**Product**
A benchtop wafer loader for an inspection microscope. It takes single wafers from a cassette to the microscope's stage and back.

**Who and why**
Small fabs and laboratories still load wafers with tweezers. They scratch and drop them.

**What it must do**
- Handle 100, 125 and 150 mm wafers, 0.525 to 0.675 mm thick, up to 28 g, touching only the back.
- Change wafer size without loose adapters.
- Let the operator choose slots singly, with the choice visible even with power off.
- Return each wafer to its own slot.
- Bring a wafer from any slot to the stage within 15 s, repeating within ±0.5 mm.
- Keep hold of wafer and cassette if mains power fails.

**What it meets**
- Open 25-slot cassettes to SEMI E1, up to 2 kg loaded: pitch 4.76 mm, first slot 14.53 mm above the cross bar's face, bar groove 6.6 mm, runners' inner faces just over 84, 105 or 128 mm apart.
- A stage beside the loader with a 45 mm vacuum chuck, its face 236 mm above the bench. The loader switches the chuck's vacuum.
- The stage is pushed home by hand. Its edge, 210 mm above the bench, may press on the loader with 10 N. The loader must know that it has arrived.
- House vacuum, -60 to -80 kPa, 6 mm tube.
- Mains, 100 to 240 V, IEC 60320 C14.

**Limits**
- Bench space at rest: 600 x 280 mm.
- Mass: 16 kg, for one person to carry.
- Hands work beside it: no drive may press a hand with more than 140 N.
- Controls withstand a 20 N press.
- Room at 18 to 28 °C; wiped with isopropanol.
- Electrical safety to IEC 61010-1.

**Business**
- 200 a year.
- Works cost: €3,500 at most, with one-off tooling spread over the first year's units.

## Design

**One fixed height, three short moves**

The chuck's face is fixed at 236 mm, while the 25 slots spread over 24 x 4.76 = 114 mm. Either the fork climbs to the slot or the slot comes to the fork. A climbing arm needs about 118 mm of stroke plus a 55 mm guide bush, 173 mm in all. Between the cabinet floor at 33 mm and the arm's underside at 194.5 mm I have 161 mm, before any bearings. So the cassette moves. It sinks into a well behind the arm, and the arm rises only 6 mm, to lift a wafer over the chuck and set it down.

Cassette and chuck both lie 167 mm from the arm's column, a quarter turn apart. Withdrawn, the fork holds the wafer's centre 2 mm from the column's axis, so a 150 mm wafer turns within a 77 mm radius. The wafers in the cassette begin 92 mm away.

For the reach I weigh a folding two-link arm against a straight slide. Covering 165 mm takes links of at least 83 mm, with elbow and wrist bearings and further belts. The slide needs two 6 mm rods, four ball bushes and one belt. The cost aim decides for the slide. Its price is length: 165 mm of travel and a 48 mm slider make 213 mm between the buffers, and the arm gets a long tail.

**A fork for a 4 mm gap**

Between two thick wafers there is 4.76 - 0.675 = 4.09 mm. A 2 mm fork leaves about 1 mm above and below, which rules out a vacuum tube underneath. I mill a channel 1.1 mm deep into the fork's underside and close it with a 0.2 mm foil let in flush. The fork is 304 stainless, laser-cut, milled and polished, because it touches wafers and is wiped with isopropanol. Over the 81 mm from carriage to wafer centre, a 28 g wafer bends the 36.4 mm neck by about 0.01 mm, taken as a solid strip.

Two 7.5 mm ports have 88 mm² together. At -60 kPa they hold with 5.3 N, against 0.27 N of wafer. The throat has a 24.5 mm radius round the 45 mm chuck, and its tightest gap is 1.5 mm.

Fork and wafer hang out ahead of the slider. With the 78 g fork at 46 mm and the wafer at 121 mm, a moving mass of about 440 g has its centre 16 mm from the slider's middle. An aluminium slider, about 130 g lighter, would put it near 23 mm, almost at the end of the bushes at 24 mm. So the slider is brass.

**Sinking the cassette**

The platform's face carries every cassette. Two acetal guides with three steps, 84, 105 and 128 mm apart, fit between the runners, so nothing is changed between sizes. A central groove takes the cross bar, and a button in it reports the cassette.

The elevator hangs on two 10 mm rods with long ball bushes and is driven by a Tr10x2 screw. A belt lift would be quicker, but needs a brake to hold without power. This screw's lead gives a slope of 2/(π x 9) = 0.07, below the friction I expect of an acetal nut, so it holds by itself. The stroke is 130 mm, where slots, entry and pick-up use 118 mm.

The lift block only rests on its nut. If a hand lies under the platform, the nut runs on and the hand feels weight alone: about 12 N of moving parts and 20 N of cassette. The two cheeks that carry the platform pass through slots 6 mm wide, too narrow for a finger.

Stepper motors without encoders suit the cost aim. A steel strip with a notch for each slot checks the count.

**Turning and rising**

A motor driving the column directly, in sixteenths of a 1.8° step, would move the wafer 0.33 mm at a time at 167 mm. A 5:1 belt brings that to 0.07 mm, which leaves most of the ±0.5 mm for play. The spindle runs in two 6805 bearings. It is hollow, so that leads pass up to the slide motor, a 35 mm stepper sunk in the 55 mm drum.

**Vacuum that fails safe**

Both valves latch: a pulse one way joins them to the vacuum, a pulse the other way vents them, and without power they stay as they were. So a power cut leaves the grip on, at the fork and at the chuck, and neither drains the line while it is empty. Valves with a rest state would miss one or the other: closed at rest, the chuck would let its wafer lie loose; open at rest, an empty fork would draw air whenever the loader is off. The driver board pulses both valves, and one line from the main board sets the way. At switch-on the controller reads both vacuum switches before it pulses either valve. A check valve and a small tank cover a failing vacuum supply for a while.

**Cabinet and controls**

At 200 a year, a mould or casting tool of €20,000 would put €100 on each unit of the first year. I use laser-cut, bent and painted steel, 1 to 1.2 mm thick, for the covers and 6061, milled or turned, for most pieces that carry bearings, rods or motors. Most small wear pieces are turned or milled from acetal. Sheet asks for plain bends, and milling for shapes reached from two sides. An 8 mm base plate ties elevator and column together.

A keypad with a display would be smaller than 25 toggles, but it forgets or hides the choice without power. I fit one toggle per slot, with keys for start, stop and back.

The stage announces itself by pushing a sprung lever with a turning acetal tip. At 10 N and 29 mm, its 6 mm post sees 290/21.2 = 14 MPa.

Motors, bearings, ball bushes, screws, belts, valves, sensors and the 24 V, 50 W supply are bought.

**Putting it together**

Vacuum units and driver board go on the base first, then the rise drive, the spindle unit and the rear deck. Control panel and front cover follow, then the arm and its fork. The elevator is built up, with the well's back wall lowered over the cheeks. Mains parts, tower cover, side walls and flap close the cabinet. The left rod of each vertical pair sits in a short slot and is tightened last, so that the rods do not fight the bushes.

**Against the brief**

- Wafer sizes, back contact, no adapters: met by fork and stepped guides, with the ports within 35 mm of the wafer's centre and the carriage 81 mm from it.
- Slot choice without power: met by the toggles.
- Return to own slot: the notched strip checks the count; to be tested with the controller's program.
- 15 s: the last slot takes 117 mm at 20 mm/s (5.9 s), four fork strokes at 160 mm/s (4.1 s), swing 1 s, lowering and pick-up 0.7 s. That is 11.7 s before acceleration; to be timed.
- ±0.5 mm: to be tested.
- Power failure: the screw locks and both valves stay as they were, so that fork and chuck keep their grip; to be tested.
- 25-slot cassette: met, with a 6.6 mm groove and 118 of 130 mm of stroke. At 2 kg: met; 32 N to lift against 43 N rated.
- Chuck: met, with 3 mm of lift above and below its face. The fork's underside sinks 5 mm below that face, so the stage must leave more room than that, which the buyer has yet to confirm.
- Stage push of 10 N: post met, 14 MPa against some 345 MPa yield of annealed 420 steel; its pressed foot, the lever's pivot and its bracket to be tested, as is the sensor that reports the stage.
- Vacuum and mains connections: met, by a 6 mm push-in union and a C14 inlet for 100 to 240 V.
- Bench space: met, 520 x 243 mm over the fittings against 600 x 280 mm, and about 550 mm long with the fork's hose.
- Mass: about 14 kg estimated; to be weighed.
- 140 N on a hand: downward met, at 32 N. Upward the elevator is rated at 43 N, with its motor's current set to 0.4 A. At 0.6 A and full holding torque it could reach about 140 N, which leaves no margin; at 0.4 A that is 140 x 0.4/0.6 = 93 N; to be measured. The arm's rise, rated at 55 N, could reach about 110 N; to be measured too, as both sums assume 30 % screw efficiency. Swing and slide, rated at 0.65 N m and 6 N, stay far below: full holding torque at their set 1.2 and 0.7 A gives about 1.5 N m, or 54 N at the drum's 27.5 mm radius, and 19 N.
- 20 N on controls: the panel's stay sees 20 x 80.5/23.3 = 69 MPa at the bridge's edge, against 140 MPa least yield of DC01; the panel itself is to be tested.
- Room and wiping: materials chosen for it; to be tested. The display's pane is polycarbonate, because isopropanol can craze acrylic; it bears the wiping but scratches more easily.
- IEC 61010-1: to be tested.
- €3,500: not costed; parts, labour and tooling must be priced. Bent sheet, milled plate, open-loop steppers and the plain slide serve it.

Some weak spots stay open. The arm's tail swings 55 mm beyond the left wall, so that strip of bench must stay clear; the buyer is still to be asked for it. The platform can be lifted off its nut by hand; before release it needs a catch that holds it while the fork is in the cassette. After service, the platform must be levelled to the fork again.

design.py (build123d, millimetres) builds the pieces and their assembly, and ends with product, the parts list, where each made piece names the folder of its shop programs. Its other words: bodies: what moves as one, the first standing still; joins: how the copies of a body hold; joints: a tree, each at 0 in the pose drawn; stops: copies that meet at the end of a range; couples: gears, screws, belts and cables; followers: pushed along until they touch; springs: their two ends; cables: drawn only; order: each copy with the way it comes from, and how far; show: about six seconds of the product at work; carries: the load of its use; yearly: how many are made in a year; spec: the ratings, loads, sizes and flows of such a product; drives: what moves each axis; tools: tool points with their payload; unit: two parts of one bought reducer or screw; harnesses: wires and cables with their ends, holds and runs, cut to length. Part 1 of 6:

FILE: design.py
"""Benchtop wafer loader for an inspection microscope: 100 to 150 mm wafers from one cassette of 25.

The origin lies on the bench under the arm's column; +x points to the operator, +y to the microscope.
"""
import math
from collections import namedtuple

from build123d import *


UP, DOWN, FRONT, BACK, RIGHT, LEFT = (0, 0, 1), (0, 0, -1), (1, 0, 0), (-1, 0, 0), (0, 1, 0), (0, -1, 0)
SIDES = (1, -1)
CUT = Mode.SUBTRACT
LOW = (Align.CENTER, Align.CENTER, Align.MIN)
Ring, Frame, Coil = namedtuple("Ring", "bore outside width"), namedtuple("Frame", "side pitch"), namedtuple("Coil", "outside wire turns free fitted")

# Threads, fits and standard parts
M2, M2_5, M3, M4, M5 = 2, 2.5, 3, 4, 5
CLEAR = {2: 2.4, 2.5: 2.9, 3: 3.4, 4: 4.5, 5: 5.5}  # clearance holes
BLIND, SHALLOW = {2.5: 9, 3: 9, 4: 11}, 7  # depths of blind holes
COUNTERBORE, CLINCH_HOLE = 6, 4.2  # for M3 cap screws, and for M2.5 and M3 clinch nuts
CAP_HEAD = {2: (3.8, 1.5), 2.5: (4.5, 2), 3: (5.5, 2.5), 4: (7, 3), 5: (8.5, 4)}  # head diameter, key
RELIEF = {3: (2.3, 1.2), 5: (3.8, 1.6), 10: (8.5, 2), 25: (22.8, 3)}  # neck and width of a thread relief
PIN_SLOT = 1  # width and depth of a screwdriver slot
PIPE_D, PIPE_PITCH, PIPE_DEPTH = 9.728, 0.907, 10  # G1/8, ISO 228
SHEET, BEND_ZONE = 1.2, 3  # covers; their inside bend radius is one thickness
BOARD_T, BOARD_CORNER, BOARD_HOLE = 1.6, 1.5, 3.2
EDGE, LEAD_IN = 0.5, 0.5  # chamfers on outer edges, and on seats and shafts
PLAY, SPIGOT_PLAY = 0.2, 0.1
PRESS, TURNED_PRESS, BEARING_FIT = 0.025, 0.035, 0.012  # interference in aluminium: of ground pins, of turned shanks, of bearings
BUSH_PLAY = 0.02  # ball bushes slip into H7 seats and are bonded there
DOWEL_D, DOWEL_L, PIN_D, STOP_PIN_L = 3, 10, 4, 16  # ISO 2338; the stop pin ISO 8734
DOWEL_TIGHT, DOWEL_SLIP = DOWEL_D - 0.02, DOWEL_D + 0.02
MAGNET_D, MAGNET_H, MAGNET_SEAT = 6, 3, 6.1
NEMA17, NEMA14, PILOT = Frame(42.3, 31), Frame(35.2, 26), 22
PILOT_SEAT, MOTOR_L = PILOT + SPIGOT_PLAY, {"rise": 34, "slide": 28, "turn": 40, "lift": 40}
WASHER_PLAY = 0.4  # of the buffers on their rods
STAR_3, STAR_4 = (3.2, 6.6, 0.4), (4.3, 8, 0.5)  # toothed washers: bore, outside, thickness
WASHER_3, SPRING_WASHER_4 = Ring(3.2, 7, 0.5), Ring(4.1, 7.6, 0.9)  # ISO 7089, DIN 127 B
NUT_4 = (7, 3.2)  # ISO 4032: across flats, height

# Cabinet
WIDTH, WALL = 215, 4
HALF, INNER = WIDTH / 2, WIDTH / 2 - WALL
X_FRONT, X_BACK = 160, -345
Z_BASE, BASE_T, Z_LOW, Z_TOP = 25, 8, 185, 227
Z_FLOOR = Z_BASE + BASE_T
WALL_OUTLINE = [(X_BACK, Z_BASE), (X_FRONT, Z_BASE), (X_FRONT, Z_LOW, 4), (-73, Z_LOW, 10), (-80, Z_TOP, 4), (X_BACK, Z_TOP, 3)]  # x, z, radius
BASE_FRONT, BASE_BACK = 140, X_BACK + SHEET
BASE_WINDOW = (-182, -122, -66, -24)  # clean air falls through the well and leaves here
X_FACE, Z_DECK = 158, 184.5
COVER_HALF = INNER - 0.2
X_WELL, X_TOWER, Z_LIP = -78, -258.5, 205
LIP_BAY, LIP_BAY_R, LIP_SEAM = (76, 218), (6, 2), 0.5  # y, z: the tower's upright stands in a bay of the cover's lip
DECK_HOLE, JOGGLE_X, JOGGLE_ANGLE = 58, -0.2, 12  # the rear deck steps down under the front cover's edge
DECK_LIP, DECK_LIP_HALF, DECK_LAP = 10, 88, 2.5
Z_LEDGE, X_LEDGE = 78, -112
LEDGE_SCREWS = [(-106, s * 95) for s in SIDES]
PARTITION_SCREWS = [(s * 25, 145) for s in SIDES]  # y, z
LEVER_NOTCH = (-65, -47.5, 92.5)
LUG, LUG_T, LUG_DROP = 14, 1.5, 8
FRONT_LUGS, REAR_LUG = (148, 10), -268
BASE_SCREWS_X = (-98, -335)
BACK_SCREWS_Y = (18, -18)
FEET = [(x, s * 90) for x in (88, -212) for s in SIDES]
FOOT_D, FOOT_H, FOOT_THREAD = 32, 12, 8
DOCK_X, DOCK_Z, DOCK_FACE, DOCK_OUT = -164, 12, 98, 108
DOCK_L, DOCK_T = 30, 12
DOCK_SCREWS = [(DOCK_X + s * 10, DOCK_FACE - DOCK_T / 2) for s in SIDES]
FLAP_T, FLAP_FOOT, FLAP_TOP, FLAP_PIVOT = 2, Z_BASE + 0.3, 64.8, (148.5, 36.5)
FLAP_HALF, FLAP_OUT = INNER - 0.5, X_FACE - FLAP_PIVOT[0]
FLAP_NOTCH_Y, FLAP_NOTCH = 81.5, (14.5, 10.3)
FLAP_EAR, FLAP_OPEN, FLAP_STOP = 12, 90, 4
FLAP_JOURNAL, FLAP_JOURNAL_L, FLAP_BUSH_FLATS, FLAP_BUSH_L = 6, 2.3, 8, 6
COVER_FOOT = 52
MAGNET_AT, MAGNET_GAP = (55, 48.5), 0.6  # y, z; the gap to the flap keeps its pull light
SETTING_WINDOW, SETTING_RIM, SETTING_R = (-28, 28, 47, 60), 3, 2  # wafer size and dwell switches behind the flap
INLET_AT, SUPPLY_PORT_AT = (-66, 92), (86, 45)  # y, z on the back
BACK_BAYS, VENT, BULKHEAD_THREAD = (27, 11), (32, 4), 14
INLET_CUT_W, INLET_CUT_H, INLET_SCREWS, ROCKER_UP, ROCKER_TILT = 27.5, 47.5, (-20, 20), 14, 9
INLET_POLES, ROCKER_TABS = [(-7, -15.5), (7, -15.5), (0, -11.5)], 8  # live, neutral, earth
BACK_VENTS = [(y, z) for y in (-40, 0, 40) for z in (180, 190, 200)] + [(y, z) for y in (0, 40) for z in (105, 115)]
REAR_PANEL_W, REAR_PANEL_Y = 60, (INLET_AT[0], 70)
REAR_PANEL_SCREWS, Z_MAINS_SCREW = [[(-332, y) for y in row] for row in ((12, -12), (0, -24))], INLET_AT[1] + 34

# Control panel
PANEL_X, PANEL_Z = X_FACE - SHEET, Z_DECK - SHEET
PANEL_HALF, PANEL_WING, PANEL_WING_END, PANEL_BACK, PANEL_FOOT = 89, 92, 140, 86, 40
PANEL_BAR_W, PANEL_BAR_L = 12, 160
OPENING_HALF, OPENING_LOW, OPENING_BACK, OPENING_R = 81, 132.5, 93.5, 5  # what the front cover leaves open
KEY_BAY, LAMP_BAY = (138.5, 89.7), 16
OPENING = [(X_FRONT, -OPENING_HALF), (X_FRONT, OPENING_HALF), (KEY_BAY[0], OPENING_HALF, 1), (*KEY_BAY, 3), (OPENING_BACK, KEY_BAY[1], OPENING_R), (OPENING_BACK, -OPENING_HALF, OPENING_R)]
TOGGLE_PITCH, TOGGLE_ROW, TOGGLE_Y, TOGGLE_Z, TOGGLE_X = 10, 15.24, -63, 173, 154
TOGGLE_ROWS, TOGGLE_THROW, TOGGLE_CUT_W, TOGGLE_CUT_H = (10, 10, 5), 12, 9.4, 7.6
TOGGLES = [(TOGGLE_X, TOGGLE_Y + k * TOGGLE_PITCH, TOGGLE_Z - row * TOGGLE_ROW) for row, n in enumerate(TOGGLE_ROWS) for k in range(n)]
PASSED = (1, 7, 8, 9)  # slots whose switch is down
DISPLAY_AT, DISPLAY, DISPLAY_R, PANE_T, PANE_LAP = (60, 166.5), (20, 13.5), 0.8, 1, 3
BUZZER_AT, BUZZER_PITCH, BUZZER_HOLE_D = (60, 148), 3, 1.8
BUZZER_HOLES = [(BUZZER_AT[0] + a * BUZZER_PITCH, BUZZER_AT[1] + b * BUZZER_PITCH) for a, b in ((0, 0), (1, 0), (-1, 0), (0, 1), (0, -1))]
KEYS = [(123.5, y) for y in (42.3, 57.5, 77)]  # back, start, stop
KEY_BEZEL, KEY_CAP, KEY_BARREL, KEY_TRAVEL = 15, 12.6, 12, 2
LAMP_AT, LAMP_BARREL = (99.5, 58), 6
STAY_SCREWS = [(117.5, s * 25) for s in SIDES]
STAY_FEET, STAY_W, STAY_BACK, STAY_KNEE, STAY_FRONT = [(36, s * 20) for s in SIDES], 62, 31, 48, 124
PANEL_SCREWS = [(132, s * 70) for s in SIDES]
STANDOFF, BOARD_Y, BOARD_RIM = 10, (84.5, 36), 4
SWITCH_BOARD_Z, MAIN_BOARD_Z = (129, 176), (52, 118)  # rows of screws
BOARD_HOLES = [(s * y, z) for z in SWITCH_BOARD_Z + MAIN_BOARD_Z for y in BOARD_Y for s in SIDES if y > OPENING_HALF or z < OPENING_LOW]
KEY_POLE_PITCH, KEY_TAB_PITCH, KEY_DEPTH, LAMP_DEPTH = 5, 3, 24, 11
KEY_TABS = {10 * pole + contact: (s * KEY_POLE_PITCH / 2, k * KEY_TAB_PITCH) for pole, s in enumerate(SIDES, 1) for k, contact in enumerate((2, 1, 4), -1)}  # two changeover contacts
SIGNAL_MAKE, CHAIN_MAKE, CHAIN_BREAK = (11, 14), (21, 24), (21, 22)  # the first pole tells the controller, the second lies in the relay's chain
KEY_CONTACTS = {"back": SIGNAL_MAKE, "start": SIGNAL_MAKE + CHAIN_MAKE, "stop": SIGNAL_MAKE + CHAIN_BREAK}
BOARD_X = PANEL_X - STANDOFF

# Vacuum line
PORT_X, PORT_Z, PORT_D, PORT_OUT, PORT_AXIS, PORT_FLAT, PORT_EDGE = 132, 135, 18, 22, 14.5, 7, 1
PORT_THREAD, PORT_PITCH = 10, 1
FITTING_H, FITTING_COLLET, HOSE_D, HOSE_BORE = 33.5, 32, 6, 4
HOSE_WAY = [(131, -115, 191), (140, -90, 204), (163, -64, 203), (182, -37, 198), (192, -5, 198), (188, 24, 212), (176, 40, 238), (163, 38, 268), (145, 28, 295), (122, 12, 291)]
HOSE_LENGTH = 320
TANK_AT, TANK_AXIS, TANK_D, TANK_BORE, TANK_L = (-146, 14), 18, 32, 28, 68
TANK_CAP, TANK_BOSS, TANK_BOSS_D, TANK_SPIGOT = 8, 13, 14, 7
TANK_GROOVE_D, TANK_GROOVE_W = 25.6, 2  # for a 25 x 1.5 O-ring
TANK_CAP_SCREWS = [(s * 11.5, 0) for s in SIDES]
TANK_FOOT_W, TANK_FOOT_L, TANK_FOOT_H, TANK_FOOT_SCREW = 52, 15, 29, (-10, 21)
CHECK_SCREW, CHECK_REACH, CHECK_D, CHECK_L = (-221, 73), 11, 11.6, 38.5  # the check valve in its clip
FILTER_AT, FILTER_D, FILTER_L, FILTER_H = (-124, -94), 16, 36, 24
FILTER_HEAD, FILTER_PORTS = 12, [(10, FILTER_H - 7), (10, FILTER_H + 7)]  # y, z: to the valve, from the fork
MANIFOLD_AT, STAGE_MANIFOLD_AT, MANIFOLD = (-25, FILTER_AT[1] + FILTER_PORTS[0][0]), (35, 90), (52, 20, 30)  # for the fork, and for the chuck on the microscope's stage
VALVE_X, VALVE_H, GAUGE_X, GAUGE_H = 10, 42, -10, 28  # valve and vacuum switch on the manifold
GALLERY_Z, GALLERY_D, GALLERY_OVER, RISER_D, SUPPLY_X = FILTER_PORTS[0][1], 4.2, 2, 2.4, 14
EXHAUST_Y, EXHAUST_Z, DRILLING_D = -5, 24, 3  # the valve's third port, and its drilling to the breather
VALVE_OUT, VALVE_IN, VALVE_VENT = (-3, 0), (3, 0), (0, EXHAUST_Y)
SEAL_SEAT, OUTLET_SEAT = (5.1, 0.75), (8.1, 0.75)  # for O-rings 3 x 1 and 6 x 1
TUBE_PILLAR = (12, -89)  # carries the clip of the tube to the port
PUSH_IN_H, ELBOW_H, ELBOW_REACH, PORT_STEM = 19, 13, 21, WALL + 7

# Power
PSU_AT, PSU = (-30.5, 177), (99, 82, 30)  # y, z: upright behind the elevator
PSU_HOLES, PSU_TAP = [(x, y) for x in (-37, 37) for y in (-31, 31)], 4
PSU_TERMINALS = {pole: (41, -33.25 + 9.5 * k, 17) for k, pole in enumerate(("L", "N", "PE", "GND", "V_IN"))}
SPACER, SUPPLY_LEG, SUPPLY_STAYS_Z = 8, (-80, -36), (145, 205)
SUPPLY_FEET = [(-315, y) for y in (-72, -44)]
EARTH_AT, LUG_RING = (-316, -92), 0.8
DRIVER_AT, DRIVER_BOARD, DRIVER_POST = (72, -30), (100, 104), 6
DRIVER_HOLES = [(a * (DRIVER_BOARD[0] / 2 - BOARD_RIM), b * (DRIVER_BOARD[1] / 2 - BOARD_RIM)) for a in SIDES for b in SIDES]
MAINS_AMPS, MOTOR_AMPS = 0.7, {"rise": 0.6, "slide": 0.7, "turn": 1.2, "lift": 0.4}  # both screw drives only lift; their loads sink by their own weight
TIE_SCREW, TIE_H, TIE_BASE, TIE_RIM = 8, 5, 1.5, 4
GROMMET, WELL_HOLE_D, WELL_HOLE_Y, Z_WELL_HOLE = 1.5, 19, 85.5, 51
CLIP_BORE, CLIP_T, CLIP_W = 4.2, 1, 8

# Platform, about the cassette's cross bar
CASSETTE_X, Z_PLATFORM, PLATFORM_T = -167, 223, 5
PLATFORM_BACK, PLATFORM_FRONT, PLATFORM_HALF, PLATFORM_CORNER = -90, 83, 101.5, 10
NOTCH_X, NOTCH_HALF, NOTCH_MOUTH, NOTCH_R = 67, 36, 51.5, 4
STUDS = [(x, s * 47.5) for x in (40, -52) for s in SIDES]
STUD_D, STUD_EDGE = 8, 0.2
STUD_H, STUD_SEAT, STUD_SHANK, STUD_THREAD, STUD_HOLE = 1.4, 1.5, 6, 22, M5 + PLAY  # the heads lie just under the platform's face
LEVEL_SPRING, LEVEL_POCKET = Coil(10, 1.2, 3, 15, 11), (10.5, 3)  # 35 N each, against 25 N of platform and cassette in all
GUIDE_H, GUIDE_END, GUIDE_R, GUIDE_LEAD_IN = 6, 75, 1.6, 0.8
GUIDE_STEPS = [(78, 64), (65.5, 52.5), (52, 42)]  # corners for the runners of 150, 125 and 100 mm cassettes
GUIDE_TOE = 44
GUIDE_SCREWS = [(74, 54.5), (59, 42.5)]
GUIDE_PIN = (79, 81.5)
LOCATOR_D, BAR_GROOVE = 57, 6.6  # groove for the H-bar, SEMI E1
KEEL, KEEL_DEPTH, KEEL_R, BAR_RELIEF = (12, 55), 1.2, 3.5, 0.2  # the groove's floor lies under the platform's face, on a keel let into it
RAIL_L, RAIL_W, RAIL_H, RAIL_R = 44, 24, 3.5, 1.6
HORN_W, HORN_H, HORN_BEVEL = 26, 6.5, 2
LOCATOR_SCREWS = [(8.5, 17.8), (8.5, -17.8), (-8.5, 0)]
BUTTON_Y, BUTTON_D, BUTTON_R, BUTTON_HOLE, BUTTON_PROUD = 20.5, 9, 1, 9.3, 1
BUTTON_COLLAR_D, BUTTON_COLLAR_T, BUTTON_GUIDE, BUTTON_TRAVEL = 10.6, 0.8, 4.5, BUTTON_PROUD + PLAY  # the cassette seats before the button bottoms
HOLDER_SCREWS = [(s * 19, 20) for s in SIDES]
HOLDER_L, HOLDER_T, HOLDER_LIP, HOLDER_WEB_T = 46, 3, 4.5, 4
CLEAT_AT, CLEAT_PITCH = (-46, 10), 20
CLEAT_SCREWS = [(CLEAT_AT[0], CLEAT_AT[1] + s * CLEAT_PITCH / 2) for s in SIDES]
CLEAT_W, CLEAT_T, CLEAT_GROOVE, CLEAT_GAP = 8, 3, 2.5, 1.3
SWITCH_DROP, SWITCH_HOLES, SWITCH_L, SWITCH_T, PLUNGER_H = 16.5, 9.5, 20, 6.4, 8.5
Z_TABLE, TABLE_T, TABLE_BACK, TABLE_FRONT, TABLE_WINDOW = 204, 6, -76, 49, (-56, 28, -34, 34)
TABLE_SCREWS_X = (-70, -20, 30)
TABLE_TIES = [(TABLE_BACK + TIE_RIM, s * 36) for s in SIDES]  # holes for cable ties

# Elevator, about its screw
LIFT_X, STROKE, LEAD = -285, 130, 2
SLOTS, SLOT_PITCH, FIRST_SLOT = 25, 4.76, 14.53  # SEMI E1
ROD_D, LIFT_ROD_Y, ROD_SEAT, ROD_HEAD, ROD_TAP = 10, 40, 4, 5, 11
ROD_SLOT = (0.6, ROD_D + 0.02)  # the left rod of each pair floats so far toward the right one, until its screw is tightened
LEAD_BEARING, LEAD_SHOULDER, LEAD_FLOAT, LEAD_NUT_SEAT = Ring(6, 15, 5), 13, 0.3, 17.5  # 696: the lower one takes the thrust, the upper one floats
LEAD_D, LEAD_ROOT, LEAD_COLLAR, LEAD_FLAT = 10, 7.2, 1, 2.5  # Tr10x2, ISO 2904: journals and collars lie inside the thread's root
PEDESTAL_W, PEDESTAL_L, PEDESTAL_H, PEDESTAL_T, PEDESTAL_SPAN = 22, 48, 26, 7, 28
PEDESTAL_SCREWS = [(0, s * (PEDESTAL_L + PEDESTAL_SPAN) / 4) for s in SIDES]
BUFFER_D, LIFT_BUFFER, OVERRUN = 18, 1, 1  # the limit sensors switch this far before the stops
BUSH_D, BUSH_L = 19, 55
Z_BLOCK, BLOCK_W, BLOCK_HALF, ARCH_HALF, ARCH_H, ARCH_R = 164, 26, 60, 26, 34, 5
CHEEK_T, CHEEK_H, CHEEK_TIP, CHEEK_KNEE, CHEEK_NOSE, CHEEK_TAP = 6, 38, 10, 30, 40, 8
CHEEK_SCREWS_Z, CHEEK_TIES_X = (171, 199), (15.5, 31)
CHEEK_Y, NECK_T, NECK_END = BLOCK_HALF + CHEEK_T / 2, 4, 35  # thinner where it passes the upright
CHEEK_DOWELS = [(s * 8, z) for s, z in zip(SIDES, CHEEK_SCREWS_Z)]
BLOCK_CLIP = (55, 205)  # y, z of the screw that holds the travelling loop
SENSORS_Z, SENSOR_HOLES, SENSOR_HALF = (181, 189.7), 19, 3.2  # the lower one meets a notch at the entry height, the upper one leaves one at the pick-up height
ENTRY_DROP, NOTCHES_AHEAD = 1.9, 2  # the fork's top enters this far under a slot's middle, 1 clear of both wafers
NUT_PINS, NUT_PIN_L, NUT_PIN_OUT = [(0, s * 11) for s in SIDES], 24, 15  # they only keep the nut from turning: the block rests on its flange, and lifts off it on an obstacle
Z_HEAD, HEAD_T = 220, 5.8
UPRIGHT_X, UPRIGHT_T, UPRIGHT_HALF, LIP_REBATE = -262, 8, 100, 2.5  # its face stands 0.5 before the cover's lip, so that the rising platform meets no edge
UPRIGHT_SCREWS_Y, UPRIGHT_DOWELS_Y, HEAD_SCREW_X = (71.5, 45, 0, -45, -71.5), (33, -33), -263.5
WAY_W, Z_WAY, RAMP_TOP, RAMP_ANGLE = 6, 210, 217, 25  # the cheeks' slots are too narrow for a finger, and end in a ramp that lifts its tip out
GREASE_PLUGS = [(-12, 139.5), (36, 139.5)]  # y, z: holes through which screw and rod are greased
POST, POST_X, POST_Y = 10, LIFT_X - 5.5, 84
STRIP_Z, STRIP_SCREWS_Z, STRIP_T, STRIP_EDGE, STRIP_NOTCH = (50, 195), (70, 180), 1, 13.5, 7
LIFT_BELT_C, LIFT_TEETH = 36, 30
STAND_W, STAND_L, STAND_H, STAND_T, STAND_SPAN, STAND_FOOT = 42, 70, 25, 4, 44, 6
STAND_SCREWS, STAND_TAKE_UP = [(x, s * 30.5) for x in (-12, 14) for s in SIDES], (-3.5, 1.5)  # the stand slides in to take the belt, and out to tighten it
Z_LIFT_PULLEY, BELT_POCKET = Z_FLOOR + 2, 5.5  # the belt passes upright under both pulleys, through a pocket in the base

# Column
COLUMN_D, Z_DRUM, Z_CAP = 55, 152, 192.5
ARM_POSE, ARM_SWING, ARM_RISE = 4, 90, 6  # the arm stands 4 degrees past the cassette line
ARM_RANGE = ARM_SWING + 2 * ARM_POSE
STOP_R, STOP_ANGLE, STOP_PIN_OUT, STOP_GROOVE_W, STOP_GROOVE_DEPTH = 23, -70, 4.5, 5, 4.5  # a pin under the drum runs in a groove
SPINDLE_D, SPINDLE_BORE, SPINDLE_SHOULDER, SPINDLE_PITCH, Z_SPINDLE, Z_RUN_OUT = 25, 18, 28, 1.5, 73, 83.5
SPINDLE_NUT, Z_SPINDLE_NUT, SHIM, SHIM_D = Ring(SPINDLE_D, 38, 7), 81, 0.5, 28.5  # KM5, DIN 981: it clamps pulley, shim, inner rings and spacer
SPINDLE_MOUTH, SPINDLE_LAND = 17, 9
LINER_BORE, LINER_L, LINER_FLANGE, LINER_FLANGE_T = 14, 12, 20, 3  # passes the slide motor's JST XH housing, 13.6 over its corners
LINER_BARB, LINER_RAMP, LINER_SLIT, LINER_ROOT = 0.35, 2, 4, 1
DRUM_POCKET, DRUM_POCKET_R, DRUM_FLOOR, DRUM_LEAD_WAY = 36.5, 6, 3, (-7, 7, 5, 24.5)
CAP_SPIGOT, CAP_SUNK = 4.5, 3.5
DRUM_SCREWS = [(x, y) for x in (-22, 22) for y in (-8, 8)]
Z_HOUSING, HOUSING_HALF, HOUSING_WING, COLUMN_ROD_Y, STOP_SLEEVE_D, COLUMN_BUFFER = 96, 26, 13, 45, 16, 3
RISE_X, RISE_LUG, RISE_LUG_RIM, RISE_NUT_SEAT = -42, 14, 12, 11
Z_SHELF, SHELF_T, SHELF_HALF, SHELF_NOSE = 69, 8, 36, 22
RISE_PINS, RISE_PIN_D, RISE_PIN_L, RISE_PIN_OUT = [(0, s * 8) for s in SIDES], 2.5, 16, 9  # the nut floats on them and follows its screw
PILLAR_X, PILLAR_T, PILLAR_HALF = X_WELL + SHEET + 4, 8, 40
PILLAR_SCREWS_Y, PILLAR_DOWELS_Y = (30, -30), (20, -20)
Z_BRIDGE, BRIDGE_T, BRIDGE_FRONT = 160, 6, 43
TURN_BELT_C, TURN_TEETH, TURN_TAKE_UP = 86.2, (100, 20), 4  # a belt of 300, whose runs pass between the motor's screws
MOTOR_PLATE_X, MOTOR_PLATE_HALF, MOTOR_PLATE_T, MOTOR_PLATE_BAY, MOTOR_PLATE_WING = (14, TURN_BELT_C + 23), 30, 4, 42, (27, 47)
MOTOR_PLATE_SCREWS, MOTOR_PLATE_MOUNT = [(20, s * 20) for s in SIDES], (50, 0)
MOTOR_PLATE_TIES = [(TURN_BELT_C, s * (MOTOR_PLATE_HALF - TIE_RIM)) for s in SIDES]  # holes for cable ties
STATIONS, TURN_SENSOR_R = (ARM_SWING / 2, -ARM_SWING / 2), 77  # where the flag points with the arm on the cassette line and on the stage line
BLADE_T, BLADE_W, BLADE_RIB, BLADE_R, BLADE_Z = 0.8, 17, 5, (20.5, 29, 61, 72), (-2, -5)  # the turn flag: root, shoulder, neck and tip; edges of its finger
BLADE_SCREWS = [(x, 24.5) for x in (-5, -13)]
HANGER_T, HANGER_W, HANGER_BACK, HANGER_SCREWS, HANGER_TRIM = 2, 24, 46, [(52, s * 6) for s in SIDES], 4  # each turn sensor is set sideways in slots
Z_RISE_SENSOR = 122
INSERT_D, INSERT_H, Z_INSERT, INSERT_LEAD_IN = 19, 7, 137, 1  # grips the arm's leads at the top of the spindle, and leaves room for their slack
INSERT_HOLES, INSERT_BORES, INSERT_SLIT = [(0, s * 3) for s in SIDES], (2, 2.5), 0.1  # for the sensors' lead and the motor's
COLUMN_BEARING, SLEEVE_BORE, SLEEVE_PLAY, SLEEVE_PIN, SLEEVE_EDGE = Ring(SPINDLE_D, 37, 7), 34, 0.06, 3.1, 0.3  # 6805
RISE_FLAG_SCREWS = [(RISE_X + x, -10.5) for x in (-6, 6)]
FLAG_T, FLAG_FOOT, FLAG_H, FLAG_BAY, FLAG_Y, VANE_GAP = 1, 15, 22, 7, (-10, 9, 14), 4.5
EYE, EYE_HOLES, EYE_LENSES, EYE_SPACER, Z_EYE = (10.8, 31, 20), 25.4, 8, 3, 72  # the sensor that looks up past the cassette's mouth
EYE_X, EYE_WINDOW = PILLAR_X - PILLAR_T / 2 - EYE_SPACER - EYE[0] / 2, (8, 18)
EYE_SCREWS = [(s * EYE_HOLES / 2, Z_EYE) for s in SIDES]  # y, z

# Arm, along its own centre line
ARM_BACK, ARM_FRONT, ARM_HALF, ARM_FLANGE, ARM_EDGE = -80, 159, 29.5, 1.5, 0.8
Z_ARM, Z_ARM_TOP, ARM_FLOOR, ARM_SHEET = 194.5, 227, 3.5, 1
ARM_INNER, ARM_SPAN = ARM_HALF - ARM_SHEET - SPIGOT_PLAY, (ARM_BACK + ARM_FLANGE + PLAY, ARM_FRONT - ARM_FLANGE - PLAY)
ARM_ROOM, ARM_RIB_Y, ARM_RIB_H, ARM_PULLEY_HOLE = (-71, 144), 26, 11, 17
SLOT_X, SLOT_Z, SLOT_R = (-61, 136), (219.5, 223), 0.5
ARM_COVER_SCREWS = [[(x, s * 25.5) for s in SIDES] for x in (ARM_BACK + 4.5, ARM_FRONT - 4.5)]
ARM_END_SCREWS = [[(x, y) for y in (25, 0, -25)] for x in (-74.5, 152)]
BUFFER_SEAT, BUFFER_SUNK = 12, 3
SLIDE_ROD_D, SLIDE_ROD_Y, Z_SLIDE_ROD, SLIDE_ROD_END = 6, 10, 213, ARM_ROOM[1] + BUFFER_SUNK
SLIDE_RODS = [(s * SLIDE_ROD_Y, Z_SLIDE_ROD) for s in SIDES]  # y, z
CARRIAGE_X, REACH, RETRACT = 107, 153, 12
SLIDER_L, SLIDER_W, SLIDER_H, Z_SLIDER = 48, 50, 14, 206
SLIDE_BUSH_D, SLIDE_BUSH_L, SLIDE_BUFFER = 12, 19, Ring(SLIDE_ROD_D + WASHER_PLAY, 11, 4)
TONGUE_IN, TONGUE_T, TONGUE_SCREWS, ACCESS_HOLE = 15, 2.5, [(s * 10, 20.5) for s in SIDES], 6
YOKE_L, YOKE_IN, Z_YOKE = 29, 30.5, 218.5
YOKE_SCREWS, HEAD_BAY, HEAD_BAY_DEPTH = [(s * 8, 33.7) for s in SIDES], 8, 3
Z_PLATE, PLATE_T, PLATE_HALF, PLATE_NECK, PLATE_BACK, PLATE_FRONT = 230, 7, 37, 22.2, -40, 25
PLATE_EDGE = [(PLATE_BACK, PLATE_NECK), (-28, PLATE_NECK, 4), (-13.5, PLATE_HALF), (15.5, PLATE_HALF), (PLATE_FRONT, 27.5)]
BOSS_X, BOSS_HALF, BOSS_H, FITTING_X, JACK_AT = 2, 7, 2, 9, (20, 0)
FORK_GROOVE = Ring(13, 17, 1.15)  # for a 13 x 1.5 O-ring
Z_FORK, FORK_T = 231, 2  # end effector for 4.76 mm slots: 2 thick at most
FORK_NECK, FORK_FLARE, FORK_SPLAY, FORK_TIP, FORK_TIP_R = 18.2, -69.5, 16, -126.5, 1.8
FORK_CROTCH, FORK_THROAT, FORK_THROAT_END = -97, 24.5, 68  # the throat clears the stage's chuck
FORK_PORT_X, FORK_PORT_Y, FORK_PORT_D = -91, 6.2, 7.5
FORK_PORTS = [(FORK_PORT_X, s * FORK_PORT_Y) for s in SIDES]
FORK_SCREWS = [(x, s * 15) for x in (-35, -10, 15) for s in SIDES]
FOIL_T, FOIL_X, FOIL_HALF, FOIL_R, CHANNEL_W, CHANNEL_DEPTH = 0.2, (15, -82, -96), (5.5, 13), 3, 5, 1.1
WAFER_X = CASSETTE_X + REACH  # centre of a wafer on the withdrawn fork
IDLERS, ROLLERS = [(135, -13), (-62, -13)], [(13, -1.75), (-13, -1.75)]
Z_SLIDE_BELT, SLIDE_BELT_W, SLIDE_TEETH = 201.8, 4, 20
IDLER_HUB, IDLER_PIN_HEAD = Ring(4, 6, 5.8), (5.5, 1.6)
TAKE_UP, THIN_NUT, NUT_POCKET_L = 5, (5.5, 1.5), 12  # the rear idler is pushed along a slot to tension the belt
GRIP_SCREWS, GRIP_COUNTERBORE = [(s * 3, -22) for s in SIDES], (4.2, 2.5)
GRIP_L, GRIP_H, GRIP_FACES, GRIP_SLIT, GRIP_DEPTH, GRIP_TOOTH_D, GRIP_TOOTH_Y = 12, 7.5, (-5.6, 3.5), 0.7, 6.2, 1.3, 0.6
ARM_BOARD_Y, ARM_BOARD_HALF, ARM_BOARD_HOLES_X, ARM_BOARD_NOTCH = 20, 5.5, (-60, 35, 133), (-3, 7, -1)
ARM_LEAD_Y, ARM_LEAD_D, SLIDER_MAGNET_Y = 22, 7, 20.5  # the hole passes the lead's JST SH housing, 5.7 over its corners

# Stage lever
LEVER_X, LEVER_Y, Z_LEVER, LEVER_THROW = -54, 97, 143, 4
LEVER_TOP, POST_D, Z_ROLLER, ROLLER_D, ROLLER_H = 181, 6, 205.5, 10.5, 10
POST_FOOT, ROLLER_BORE, ROLLER_RECESS, ROLLER_SUNK = 8, 4.6, 5.5, 2
LEVER_W, LEVER_T = 11, 6.4
LEVER_HEAD, LEVER_HEAD_T = 12, 10  # the boss into which the post is pressed
LEVER_HEEL, VANE_EDGE, VANE_T = 6, 0.8, 1.6
LEVER_BORE, KEEPER_HALF, KEEPER_T, KEEPER_SCREWS = PIN_D + 0.05, 16, 2, [(s * 12, 15.5) for s in SIDES]  # x, z
BRACKET_X, BRACKET_T, REST_Z, REST_IN = (-20, 24), 3, (12.5, 25.5), 3.5
SENSOR_SHELF_W, SENSOR_SHELF_T, SENSOR_SHELF_IN = 10, 4, 13
BRACKET_SCREWS = [(-36, 151.5), (-60, 151.5), (-48, 131)]  # x, z
Z_LEVER_SPRING, Z_LEVER_SENSOR, STAGE_SOCKET = 164.5, 112, (7, 0, 2)
LEVER_SPRING = Coil(4.4, 0.4, 12, 18, 13.5)
SPRING_SEAT, SPRING_BORE = -17, 5

# Toothed belts, 2 mm pitch
BELT_PITCH, BELT_BACK, BELT_LAND, BELT_TOOTH = 2, 0.38, 0.25, 0.7

# Sockets: board, reference, middle of the pins on that board, and the net of each pin
Socket = namedtuple("Socket", "board ref at nets")
PHASES = {"A1": "black", "A2": "brown", "B2": "blue", "B1": "red"}
LIFT_SIGNALS = ("SLOT_ENTRY", "SLOT_PICK", "LIMIT_LOW", "LIMIT_HIGH")
DRIVE_BUS = ["+5V", "GND", *[f"{axis.upper()}_{line}" for axis in MOTOR_AMPS for line in ("STEP", "DIR")], "ENABLE_N", "FAULT", "VALVE", "VACUUM", "STAGE_VALVE", "STAGE_VACUUM",
             "VALVE_WAY", "+24V", "HOLD", "RELAY"]
PANEL_BUS = ["+5V", "+5V", "GND", "GND", "SCK", "MOSI", "MISO", "LOAD", "BUZZER", "LATCH"]
SOCKETS = {
    "supply": Socket("Driver board", "J1", (-34, -43), ["GND", "V_IN"]),
    **{axis: Socket("Driver board", f"J{k + 2}", (-44, 36 - 20 * k), [f"{axis.upper()}_{phase}" for phase in PHASES]) for k, axis in enumerate(MOTOR_AMPS)},
    "vacuum": Socket("Driver board", "J6", (26, -46), ["COIL_A", "COIL_B", "+24V", "VACUUM", "GND"]),
    "from main": Socket("Driver board", "J7", (28, 0), DRIVE_BUS),
    "stage vacuum": Socket("Driver board", "J8", (6, 46), ["STAGE_COIL_A", "STAGE_COIL_B", "+24V", "STAGE_VACUUM", "GND"]),
    "to drivers": Socket("Main board", "J1", (-DRIVER_AT[1], 3), DRIVE_BUS),
    "to switches": Socket("Main board", "J2", (0, 17), PANEL_BUS),
    "keys": Socket("Main board", "J3", (-60, 24), ["KEY_BACK", "GND", "+5V", "LAMP_N", "KEY_START", "GND", "HOLD", "RELAY", "KEY_STOP", "GND", "+24V", "HOLD"]),
    "column": Socket("Main board", "J4", (-62, 3), ["+5V", "RISE_LOW", "GND", "+5V", "STAGE_HOME", "GND", "+24V", "WAFER_OUT", "GND"]),
    "elevator": Socket("Main board", "J5", (-62, -19), [*[net for signal in LIFT_SIGNALS for net in ("+5V", signal, "GND")], "CASSETTE", "GND"]),
    "arm": Socket("Main board", "J6", (-30, -19), ["+5V", "FORK_IN", "FORK_OUT", "GND"]),
    "turn sensors": Socket("Main board", "J8", (-38, 3), ["+5V", "AT_CASSETTE", "GND", "+5V", "AT_STAGE", "GND"]),
    "switches": Socket("Switch board", "J1", (0, -13), PANEL_BUS),
    "fork sensors": Socket("Arm board", "J1", (22, 0), ["+5V", "FORK_IN", "FORK_OUT", "GND"]),
}


def block(x0, x1, y0, y1, z0, z1, mode=Mode.ADD):
    with Locations(((x0 + x1) / 2, (y0 + y1) / 2, (z0 + z1) / 2)):
        Box(abs(x1 - x0), abs(y1 - y0), abs(z1 - z0), mode=mode)


def pad(x0, x1, y0, y1, z0, z1, r, mode=Mode.ADD, plane=Plane.XY):
    """A block with round corners, in the plane's own coordinates."""
    with BuildSketch(plane.offset(z0)) as outline:
        with Locations(((x0 + x1) / 2, (y0 + y1) / 2)):
            RectangleRounded(abs(x1 - x0), abs(y1 - y0), r)
    extrude(outline.sketch, z1 - z0, dir=plane.z_dir, mode=mode)


def prism(corners, z0, z1, mode=Mode.ADD, plane=Plane.XY):
    """An outline through corners (u, v) or (u, v, radius)."""
    with BuildSketch(plane.offset(z0)) as outline:
        Polygon(*[c[:2] for c in corners], align=None)
        for u, v, r in (c for c in corners if len(c) == 3):
            fillet(outline.vertices().sort_by_distance((u, v, 0))[0], r)
    extrude(outline.sketch, z1 - z0, dir=plane.z_dir, mode=mode)


def folded(corners, t, y0, y1, radius=None):
    """Bent sheet: its middle line through corners (x, z), from y0 to y1."""
    with BuildSketch(Plane.XZ.offset(-y1)) as section:
        with BuildLine():
            FilletPolyline(*corners, radius=(radius or t) + t / 2)
        trace(line_width=t)
    extrude(section.sketch, y1 - y0, dir=LEFT)


def facing(points, way=UP):
    return [Plane(p, z_dir=way).location for p in points]


def level(points, z, x=0, y=0):
    return [(x + p[0], y + p[1], z) for p in points]


def both(points):
    return [(x, s * y) for s in SIDES for x, y in points]


def closed(half):
    """A whole outline from its half at +y."""
    return half + [(c[0], -c[1], *c[2:]) for c in half[::-1]]


def across(half):
    """A whole outline from its right half."""
    return half + [(-c[0], *c[1:]) for c in half[::-1]]


def pins(points, way, d, length, mode=Mode.ADD):
    with Locations(*facing(points, way)):
        Cylinder(d / 2, length, align=LOW, mode=mode)


def drill(points, way, d, depth):
    pins(points, way, d, depth, CUT)


def seat(points, way, d, depth):
    """Bores with a lead-in."""
    drill(points, way, d, depth)
    with Locations(*facing(points, way)):
        Cone(d / 2 + LEAD_IN, d / 2, LEAD_IN, align=LOW, mode=CUT)


def slots(points, travel, d, z0, z1, angle=0):
    with BuildSketch(Plane.XY.offset(z0)) as outline:
        with Locations(*[tuple(p[:2]) for p in points]):
            SlotCenterToCenter(travel, d, rotation=angle)
    extrude(outline.sketch, z1 - z0, mode=CUT)


def rod_seats(rods, way, depth):
    """A bore for the right rod of a pair, and a short slot for the left one."""
    fixed, floating = rods
    seat([fixed], way, ROD_D, depth)
    slots([floating], *ROD_SLOT, floating[2], floating[2] + way[2] * depth, 90)


def disc(d, z0, z1, mode=Mode.ADD):
    pins([(0, 0, z0)], UP, d, z1 - z0, mode)


def hexagon(flats, z0, z1, mode=Mode.ADD):
    with BuildSketch(Plane.XY.offset(z0)) as outline:
        RegularPolygon(flats / 2, 6, major_radius=False)
    extrude(outline.sketch, z1 - z0, mode=mode)


def countersink(points, way, size, depth, tapped=False):
    """Holes for ISO 10642 screws."""
    drill(points, way, size if tapped else CLEAR[size], depth)
    with Locations(*facing(points, way)):
        Cone(1.12 * size, size / 2, 0.62 * size, align=LOW, mode=CUT)


def threaded_foot(d, length, shoulder=0):
    """A thread below the shoulder, with its relief and lead-in."""
    (neck, relief), tip = RELIEF[d], shoulder - length
    disc(neck, shoulder - relief, shoulder)
    disc(d, tip, shoulder - relief)
    with BuildSketch(Plane.XZ) as lead_in:
        Polygon((neck / 2, tip), (d / 2, tip), (d / 2, tip + (d - neck) / 2), align=None)
    revolve(lead_in.sketch, mode=CUT)


def window(y0, y1, z0, z1, x0, x1, r):
    pad(y0, y1, z0, z1, x0, x1, r, CUT, Plane.YZ)


def about(centre, size):
    return centre[0] - size[0] / 2, centre[0] + size[0] / 2, centre[1] - size[1] / 2, centre[1] + size[1] / 2


def square(pitch):
    return [(x * pitch / 2, y * pitch / 2) for x in SIDES for y in SIDES]


def polar(r, angle, z=0):
    return r * math.cos(math.radians(angle)), r * math.sin(math.radians(angle)), z


def pitch_radius(teeth):
    return teeth * BELT_PITCH / (2 * math.pi)


class Loop:
    """The pitch line of a belt, anticlockwise round wheels (x, y, radius); a roller on its back has a negative radius."""

    def __init__(self, *wheels):
        self.wheels = wheels
        pairs = list(zip(wheels, wheels[1:] + wheels[:1]))
        self.headings = [math.atan2(b[1] - a[1], b[0] - a[0]) + math.asin((a[2] - b[2]) / math.dist(a[:2], b[:2])) for a, b in pairs]
        self.runs = [math.sqrt(math.dist(a[:2], b[:2]) ** 2 - (a[2] - b[2]) ** 2) for a, b in pairs]
        self.wraps = [abs(w[2]) * (math.copysign(1, w[2]) * (self.headings[k] - self.headings[k - 1]) % math.tau) for k, w in enumerate(wheels)]
        self.starts = [sum(self.wraps[:k]) + sum(self.runs[:k]) for k in range(len(wheels))]
        self.teeth = round((sum(self.wraps) + sum(self.runs)) / BELT_PITCH)
        self.pitch = (sum(self.wraps) + sum(self.runs)) / self.teeth

    def point(self, s, out):
        k = max(i for i, start in enumerate(self.starts) if start <= s)
        (x, y, r), s = self.wheels[k], s - self.starts[k]
        a, on = self.headings[k - 1] + min(s, self.wraps[k]) / r, max(s - self.wraps[k], 0)
        return x + (r + out) * math.sin(a) + on * math.cos(a), y - (r + out) * math.cos(a) + on * math.sin(a)

    def wheel(self, k, z):
        """The place of wheel k, turned so that its grooves take the belt's teeth."""
        x, y, r = self.wheels[k]
        return Pos(x, y, z) * Rot(0, 0, math.degrees(self.headings[k - 1] + (self.pitch / 2 - self.starts[k]) % self.pitch / r) - 90)


LIFT_LOOP = Loop((LIFT_X, 0, pitch_radius(LIFT_TEETH)), (LIFT_X - LIFT_BELT_C, 0, pitch_radius(LIFT_TEETH)))
TURN_LOOP = Loop((0, 0, pitch_radius(TURN_TEETH[0])), (TURN_BELT_C, 0, pitch_radius(TURN_TEETH[1])))
SLIDE_R, ROLLER_R = pitch_radius(SLIDE_TEETH), 4.5 + BELT_BACK
SLIDE_LOOP = Loop((*IDLERS[0], SLIDE_R), (*ROLLERS[0], -ROLLER_R), (0, 0, SLIDE_R), (*ROLLERS[1], -ROLLER_R), (*IDLERS[1], SLIDE_R))
ENTRY = Z_FORK + FORK_T + ENTRY_DROP - (Z_PLATFORM + FIRST_SLOT)  # the elevator with the first slot at the fork
PICK_DROP = SENSORS_Z[1] - SENSORS_Z[0] - (NOTCHES_AHEAD - 0.5) * SLOT_PITCH
GRIP_Y = IDLERS[0][1] - SLIDE_R

Z_TURN_SENSOR = Z_SPINDLE_NUT + sum(BLADE_Z) / 2
HANGER_SEATS = [tuple((Rot(0, 0, angle) * Pos(*at)).position) for angle in STATIONS for at in HANGER_SCREWS]
GRIP_TEETH = [x - CARRIAGE_X for x, y in (SLIDE_LOOP.point((k + 0.5) * SLIDE_LOOP.pitch, 0) for k in range(SLIDE_LOOP.teeth)) if y < IDLERS[0][1] and abs(x - CARRIAGE_X) < GRIP_L / 2 - GRIP_TOOTH_D]
ARM_BOARD_SEATS = [(x, ARM_BOARD_Y) for x in ARM_BOARD_HOLES_X]
TABLE_SCREWS = both([(x, CHEEK_Y) for x in TABLE_SCREWS_X])
WALL_SCREWS = [(x, Z_DECK - SHEET - LUG_DROP) for x in FRONT_LUGS] + [(REAR_LUG, Z_TOP - SHEET - LUG_DROP)] + [(x, Z_BASE + BASE_T / 2) for x in BASE_SCREWS_X]
LIFT_RODS = [(LIFT_X, s * LIFT_ROD_Y) for s in SIDES]
COLUMN_RODS = [(0, s * COLUMN_ROD_Y) for s in SIDES]
POSTS = [(POST_X, s * POST_Y) for s in SIDES]
UPRIGHT_SCREWS, HEAD_SCREWS = [(UPRIGHT_X, y) for y in UPRIGHT_SCREWS_Y], [(HEAD_SCREW_X, y) for y in UPRIGHT_SCREWS_Y[1:-1]]
PILLAR_SCREWS = [(PILLAR_X, y) for y in PILLAR_SCREWS_Y]
BASE_DOWELS = [(UPRIGHT_X, y) for y in UPRIGHT_DOWELS_Y] + [(PILLAR_X, y) for y in PILLAR_DOWELS_Y]
REAR_PANEL_FEET = [(x, middle + y) for middle, row in zip(REAR_PANEL_Y, REAR_PANEL_SCREWS) for x, y in row]
BACK_SCREWS = [(y, Z_BASE + BASE_T / 2) for y in BACK_SCREWS_Y] + [(INLET_AT[0], Z_MAINS_SCREW)]
TANK_FEET = both([(s * TANK_FOOT_SCREW[1], TANK_L / 2 + TANK_CAP + TANK_FOOT_SCREW[0]) for s in SIDES])
FILTER_FEET, MANIFOLD_FEET = [(x, 13) for x in (-14, -5)], [(s * 22, s * 6) for s in SIDES]
VALVE_SCREWS = [(x + s * 5, s * 5) for x in (VALVE_X, GAUGE_X) for s in SIDES]
MANIFOLD_PORTS = [(VALVE_X + x, y) for x, y in (VALVE_OUT, VALVE_IN)] + [(GAUGE_X, 0), (VALVE_X, EXHAUST_Y)]
STAGE_OUTLET_AT = (STAGE_MANIFOLD_AT[0] - GAUGE_X, STAGE_MANIFOLD_AT[1])
POST_BACK, POST_SIDE, POST_TIES_Z = POST_X - POST / 2, POST_Y + POST / 2, (64, 95, 135)
SUPPLY_FACE = POST_BACK - SPACER - LUG_T
SUPPLY_SCREWS = [(PSU_AT[0] - x, PSU_AT[1] + y) for x, y in PSU_HOLES]

# Cable tie mounts: the screw's seat, the way up from it, and the way of the cable, which lies to the left of the screw
FLOOR_TIES = {"well signals": (-190, 90), "ledge signals": (-115, 74), "deck signals": (-20, 68), "front signals": (90, 54),
              "well power": (-225, -85), "ledge power": (-100, -78), "deck power": (10, -74), "rise motor": (-12, 22), "slide motor": (4, -22), "spindle": (4, 6), "arm lead": (90, 28)}
BRIDGE_HALF, BRIDGE_TIES_X, PILLAR_TIES, BRACKET_TIE = 56, (-20, 34), [(30, 129), (28, 98)], (-46, 52)
TIES = {
    **{name: ((x, y, Z_FLOOR), UP, FRONT) for name, (x, y) in FLOOR_TIES.items()},
    "pillar": ((PILLAR_X + PILLAR_T / 2, *PILLAR_TIES[0]), FRONT, RIGHT),
    "pillar low": ((PILLAR_X + PILLAR_T / 2, *PILLAR_TIES[1]), FRONT, DOWN),
    **{f"bridge {k}": ((x, BRIDGE_HALF, Z_BRIDGE + BRIDGE_T / 2), RIGHT, FRONT) for k, x in enumerate(BRIDGE_TIES_X, 1)},
    **{f"right post {k}": ((POST_X, POST_SIDE, z), RIGHT, UP) for k, z in enumerate(POST_TIES_Z[1:], 2)},
    **{f"left post {k}": ((POST_X, -POST_SIDE, z), LEFT, UP if k > 1 else BACK) for k, z in enumerate(POST_TIES_Z, 1)},
    "bracket": ((SUPPLY_FACE, *BRACKET_TIE), BACK, LEFT),
    "motor plate": ((*MOTOR_PLATE_MOUNT, Z_HOUSING), UP, LEFT),
}

# Middle lines (x, z) of the bent pieces
MID, JOGGLE_RUN = SHEET / 2, SHEET / math.tan(math.radians(JOGGLE_ANGLE))
FRONT_COVER_FOLD = [(0, Z_DECK - MID), (X_FACE - MID, Z_DECK - MID), (X_FACE - MID, COVER_FOOT)]
REAR_DECK_FOLD = [(DECK_LIP, Z_BRIDGE + BRIDGE_T), (DECK_LIP, Z_DECK - SHEET - MID), (JOGGLE_X, Z_DECK - SHEET - MID), (JOGGLE_X - JOGGLE_RUN, Z_DECK - MID),
                  (X_WELL + MID, Z_DECK - MID), (X_WELL + MID, Z_LEDGE + MID), (X_LEDGE, Z_LEDGE + MID)]
TOWER_COVER_FOLD = [(X_TOWER - MID, Z_LIP), (X_TOWER - MID, Z_TOP - MID), (X_BACK + MID, Z_TOP - MID), (X_BACK + MID, Z_BASE)]
PANEL_FOLD = [(PANEL_BACK, PANEL_Z - MID), (PANEL_X - MID, PANEL_Z - MID), (PANEL_X - MID, PANEL_FOOT + MID), (PANEL_SCREWS[0][0] - 6, PANEL_FOOT + MID)]
MAINS_PANEL_FOLD, VACUUM_PANEL_FOLD = [[(BASE_BACK + MID, top), (BASE_BACK + MID, Z_FLOOR + MID), (BASE_BACK + MID + 17, Z_FLOOR + MID)] for top in (Z_MAINS_SCREW + 6, SUPPLY_PORT_AT[1] + 20)]
SUPPLY_FOLD = [(SUPPLY_FACE + LUG_T / 2, PSU_AT[1] + PSU[1] / 2), (SUPPLY_FACE + LUG_T / 2, Z_FLOOR + LUG_T / 2), (SUPPLY_FEET[0][0] - 6, Z_FLOOR + LUG_T / 2)]
STAY_FOLD = [(x, Z_BRIDGE + BRIDGE_T + LUG_T / 2) for x in (STAY_BACK, STAY_KNEE)] + [(x, PANEL_Z - SHEET - LUG_T / 2) for x in (STAY_KNEE, STAY_FRONT)]
TANK_FOOT_FOLD = [(LUG_T / 2, TANK_FOOT_H), (LUG_T / 2, LUG_T / 2), (-TANK_FOOT_L, LUG_T / 2)]
LUG_FOLD = [(-LUG, -LUG_T / 2), (-LUG_T / 2, -LUG_T / 2), (-LUG_T / 2, -LUG)]
EAR_FOLD = [(-FLAP_EAR / 2, LUG_T / 2), (FLAP_OUT - LUG_T / 2, LUG_T / 2), (FLAP_OUT - LUG_T / 2, 13)]
ARM_COVER_FOLD = across([(ARM_SHEET / 2 - ARM_HALF, Z_ARM), (ARM_SHEET / 2 - ARM_HALF, Z_ARM_TOP - ARM_SHEET / 2)])
FLAG_FOLD = [(-FLAG_FOOT, FLAG_T / 2), (0, FLAG_T / 2), (0, FLAG_H)]
BLADE_FOLD = [(-BLADE_W, -BLADE_T / 2), (0, -BLADE_T / 2), (0, BLADE_Z[1])]
HANGER_FOLD = [(HANGER_BACK, Z_HOUSING + HANGER_T / 2)] + [(TURN_SENSOR_R + HANGER_T / 2, z) for z in (Z_HOUSING + HANGER_T / 2, Z_TURN_SENSOR - SENSOR_HOLES / 2 - 4)]


# Cabinet

def make_base_plate():
    with BuildPart() as base:
        block(BASE_BACK, BASE_FRONT, -INNER, INNER, 0, BASE_T)
        block(BASE_FRONT - FLAP_STOP, BASE_FRONT, -INNER, INNER, 0, FLAP_PIVOT[1] - FLAP_OUT - Z_BASE, CUT)  # stop for the open flap
        pad(*BASE_WINDOW, 0, BASE_T, BASE_T, CUT)
        drill(level(FEET, 0), UP, FOOT_THREAD, BASE_T)
        pad(*about((LIFT_X - LIFT_BELT_C / 2, 0), (LIFT_BELT_C + PEDESTAL_SPAN, PEDESTAL_SPAN)), BASE_T - BELT_POCKET, BASE_T, 12, CUT)
        for rods in (LIFT_RODS, COLUMN_RODS):
            rod_seats(level(rods, BASE_T), DOWN, ROD_SEAT)
        drill(level(LIFT_RODS + COLUMN_RODS + POSTS + PILLAR_SCREWS + DOCK_SCREWS, 0) + level(PEDESTAL_SCREWS, 0, LIFT_X), UP, CLEAR[4], BASE_T)
        drill(level(UPRIGHT_SCREWS + LEDGE_SCREWS + [TUBE_PILLAR], 0), UP, CLEAR[3], BASE_T)
        drill(level(BASE_DOWELS, 0), UP, DOWEL_TIGHT, BASE_T)
        drill([(*EARTH_AT, 0)], UP, M4, BASE_T)  # tapped for the earth stud and left bare
        drill([(*STAGE_OUTLET_AT, 0)], UP, M5, BASE_T)
        drill(level(STAND_SCREWS, 0, LIFT_X - LIFT_BELT_C) + level(REAR_PANEL_FEET + PANEL_SCREWS + SUPPLY_FEET + [CHECK_SCREW, *FLOOR_TIES.values()], 0) + level(DRIVER_HOLES, 0, *DRIVER_AT)
              + level(TANK_FEET, 0, *TANK_AT) + level(FILTER_FEET, 0, *FILTER_AT) + level(MANIFOLD_FEET, 0, *MANIFOLD_AT) + level(MANIFOLD_FEET, 0, *STAGE_MANIFOLD_AT), UP, M3, BASE_T)
        for s in SIDES:
            drill([(x, s * INNER, BASE_T / 2) for x in BASE_SCREWS_X], (0, -s, 0), M3, BLIND[3])
        drill([(BASE_BACK, y, BASE_T / 2) for y in BACK_SCREWS_Y], FRONT, M3, BLIND[3])
    return base.part


def side_wall(side):
    """The stepped plate with its cover screws; y = 0 is its inner face."""
    with BuildPart() as wall:
        prism(WALL_OUTLINE, 0, -side * WALL, plane=Plane.XZ)
        chamfer(wall.faces().sort_by(Axis.Y)[-1 if side > 0 else 0].edges(), EDGE)
        countersink([(x, side * WALL, z) for x, z in WALL_SCREWS + [FLAP_PIVOT]], (0, -side, 0), M3, WALL)
    return wall.part


def make_right_wall():
    with BuildPart() as wall:
        add(side_wall(1))
        drill([(x, WALL, z) for x, z in BRACKET_SCREWS], LEFT, M3, WALL)
    return wall.part


def make_left_wall():
    with BuildPart() as wall:
        add(side_wall(-1))
        drill([(PORT_X, 0, PORT_Z)], LEFT, PORT_THREAD + PLAY, WALL)
    return wall.part


def make_front_cover():
    left, right, _, top = SETTING_WINDOW
    with BuildPart() as cover:
        folded(FRONT_COVER_FOLD, SHEET, -COVER_HALF, COVER_HALF)
        disc(DECK_HOLE, Z_BRIDGE, Z_DECK, CUT)
        prism(OPENING, Z_DECK - BEND_ZONE, Z_DECK, CUT)
        drill([(*LAMP_AT, Z_DECK)], DOWN, LAMP_BAY, SHEET)
        window(-OPENING_HALF, OPENING_HALF, OPENING_LOW, Z_TOP, X_FACE - BEND_ZONE, X_FACE, OPENING_R)
        window(left - SETTING_RIM, right + SETTING_RIM, Z_BASE, top + SETTING_R, PANEL_X, X_FACE, SETTING_R)
    return cover.part
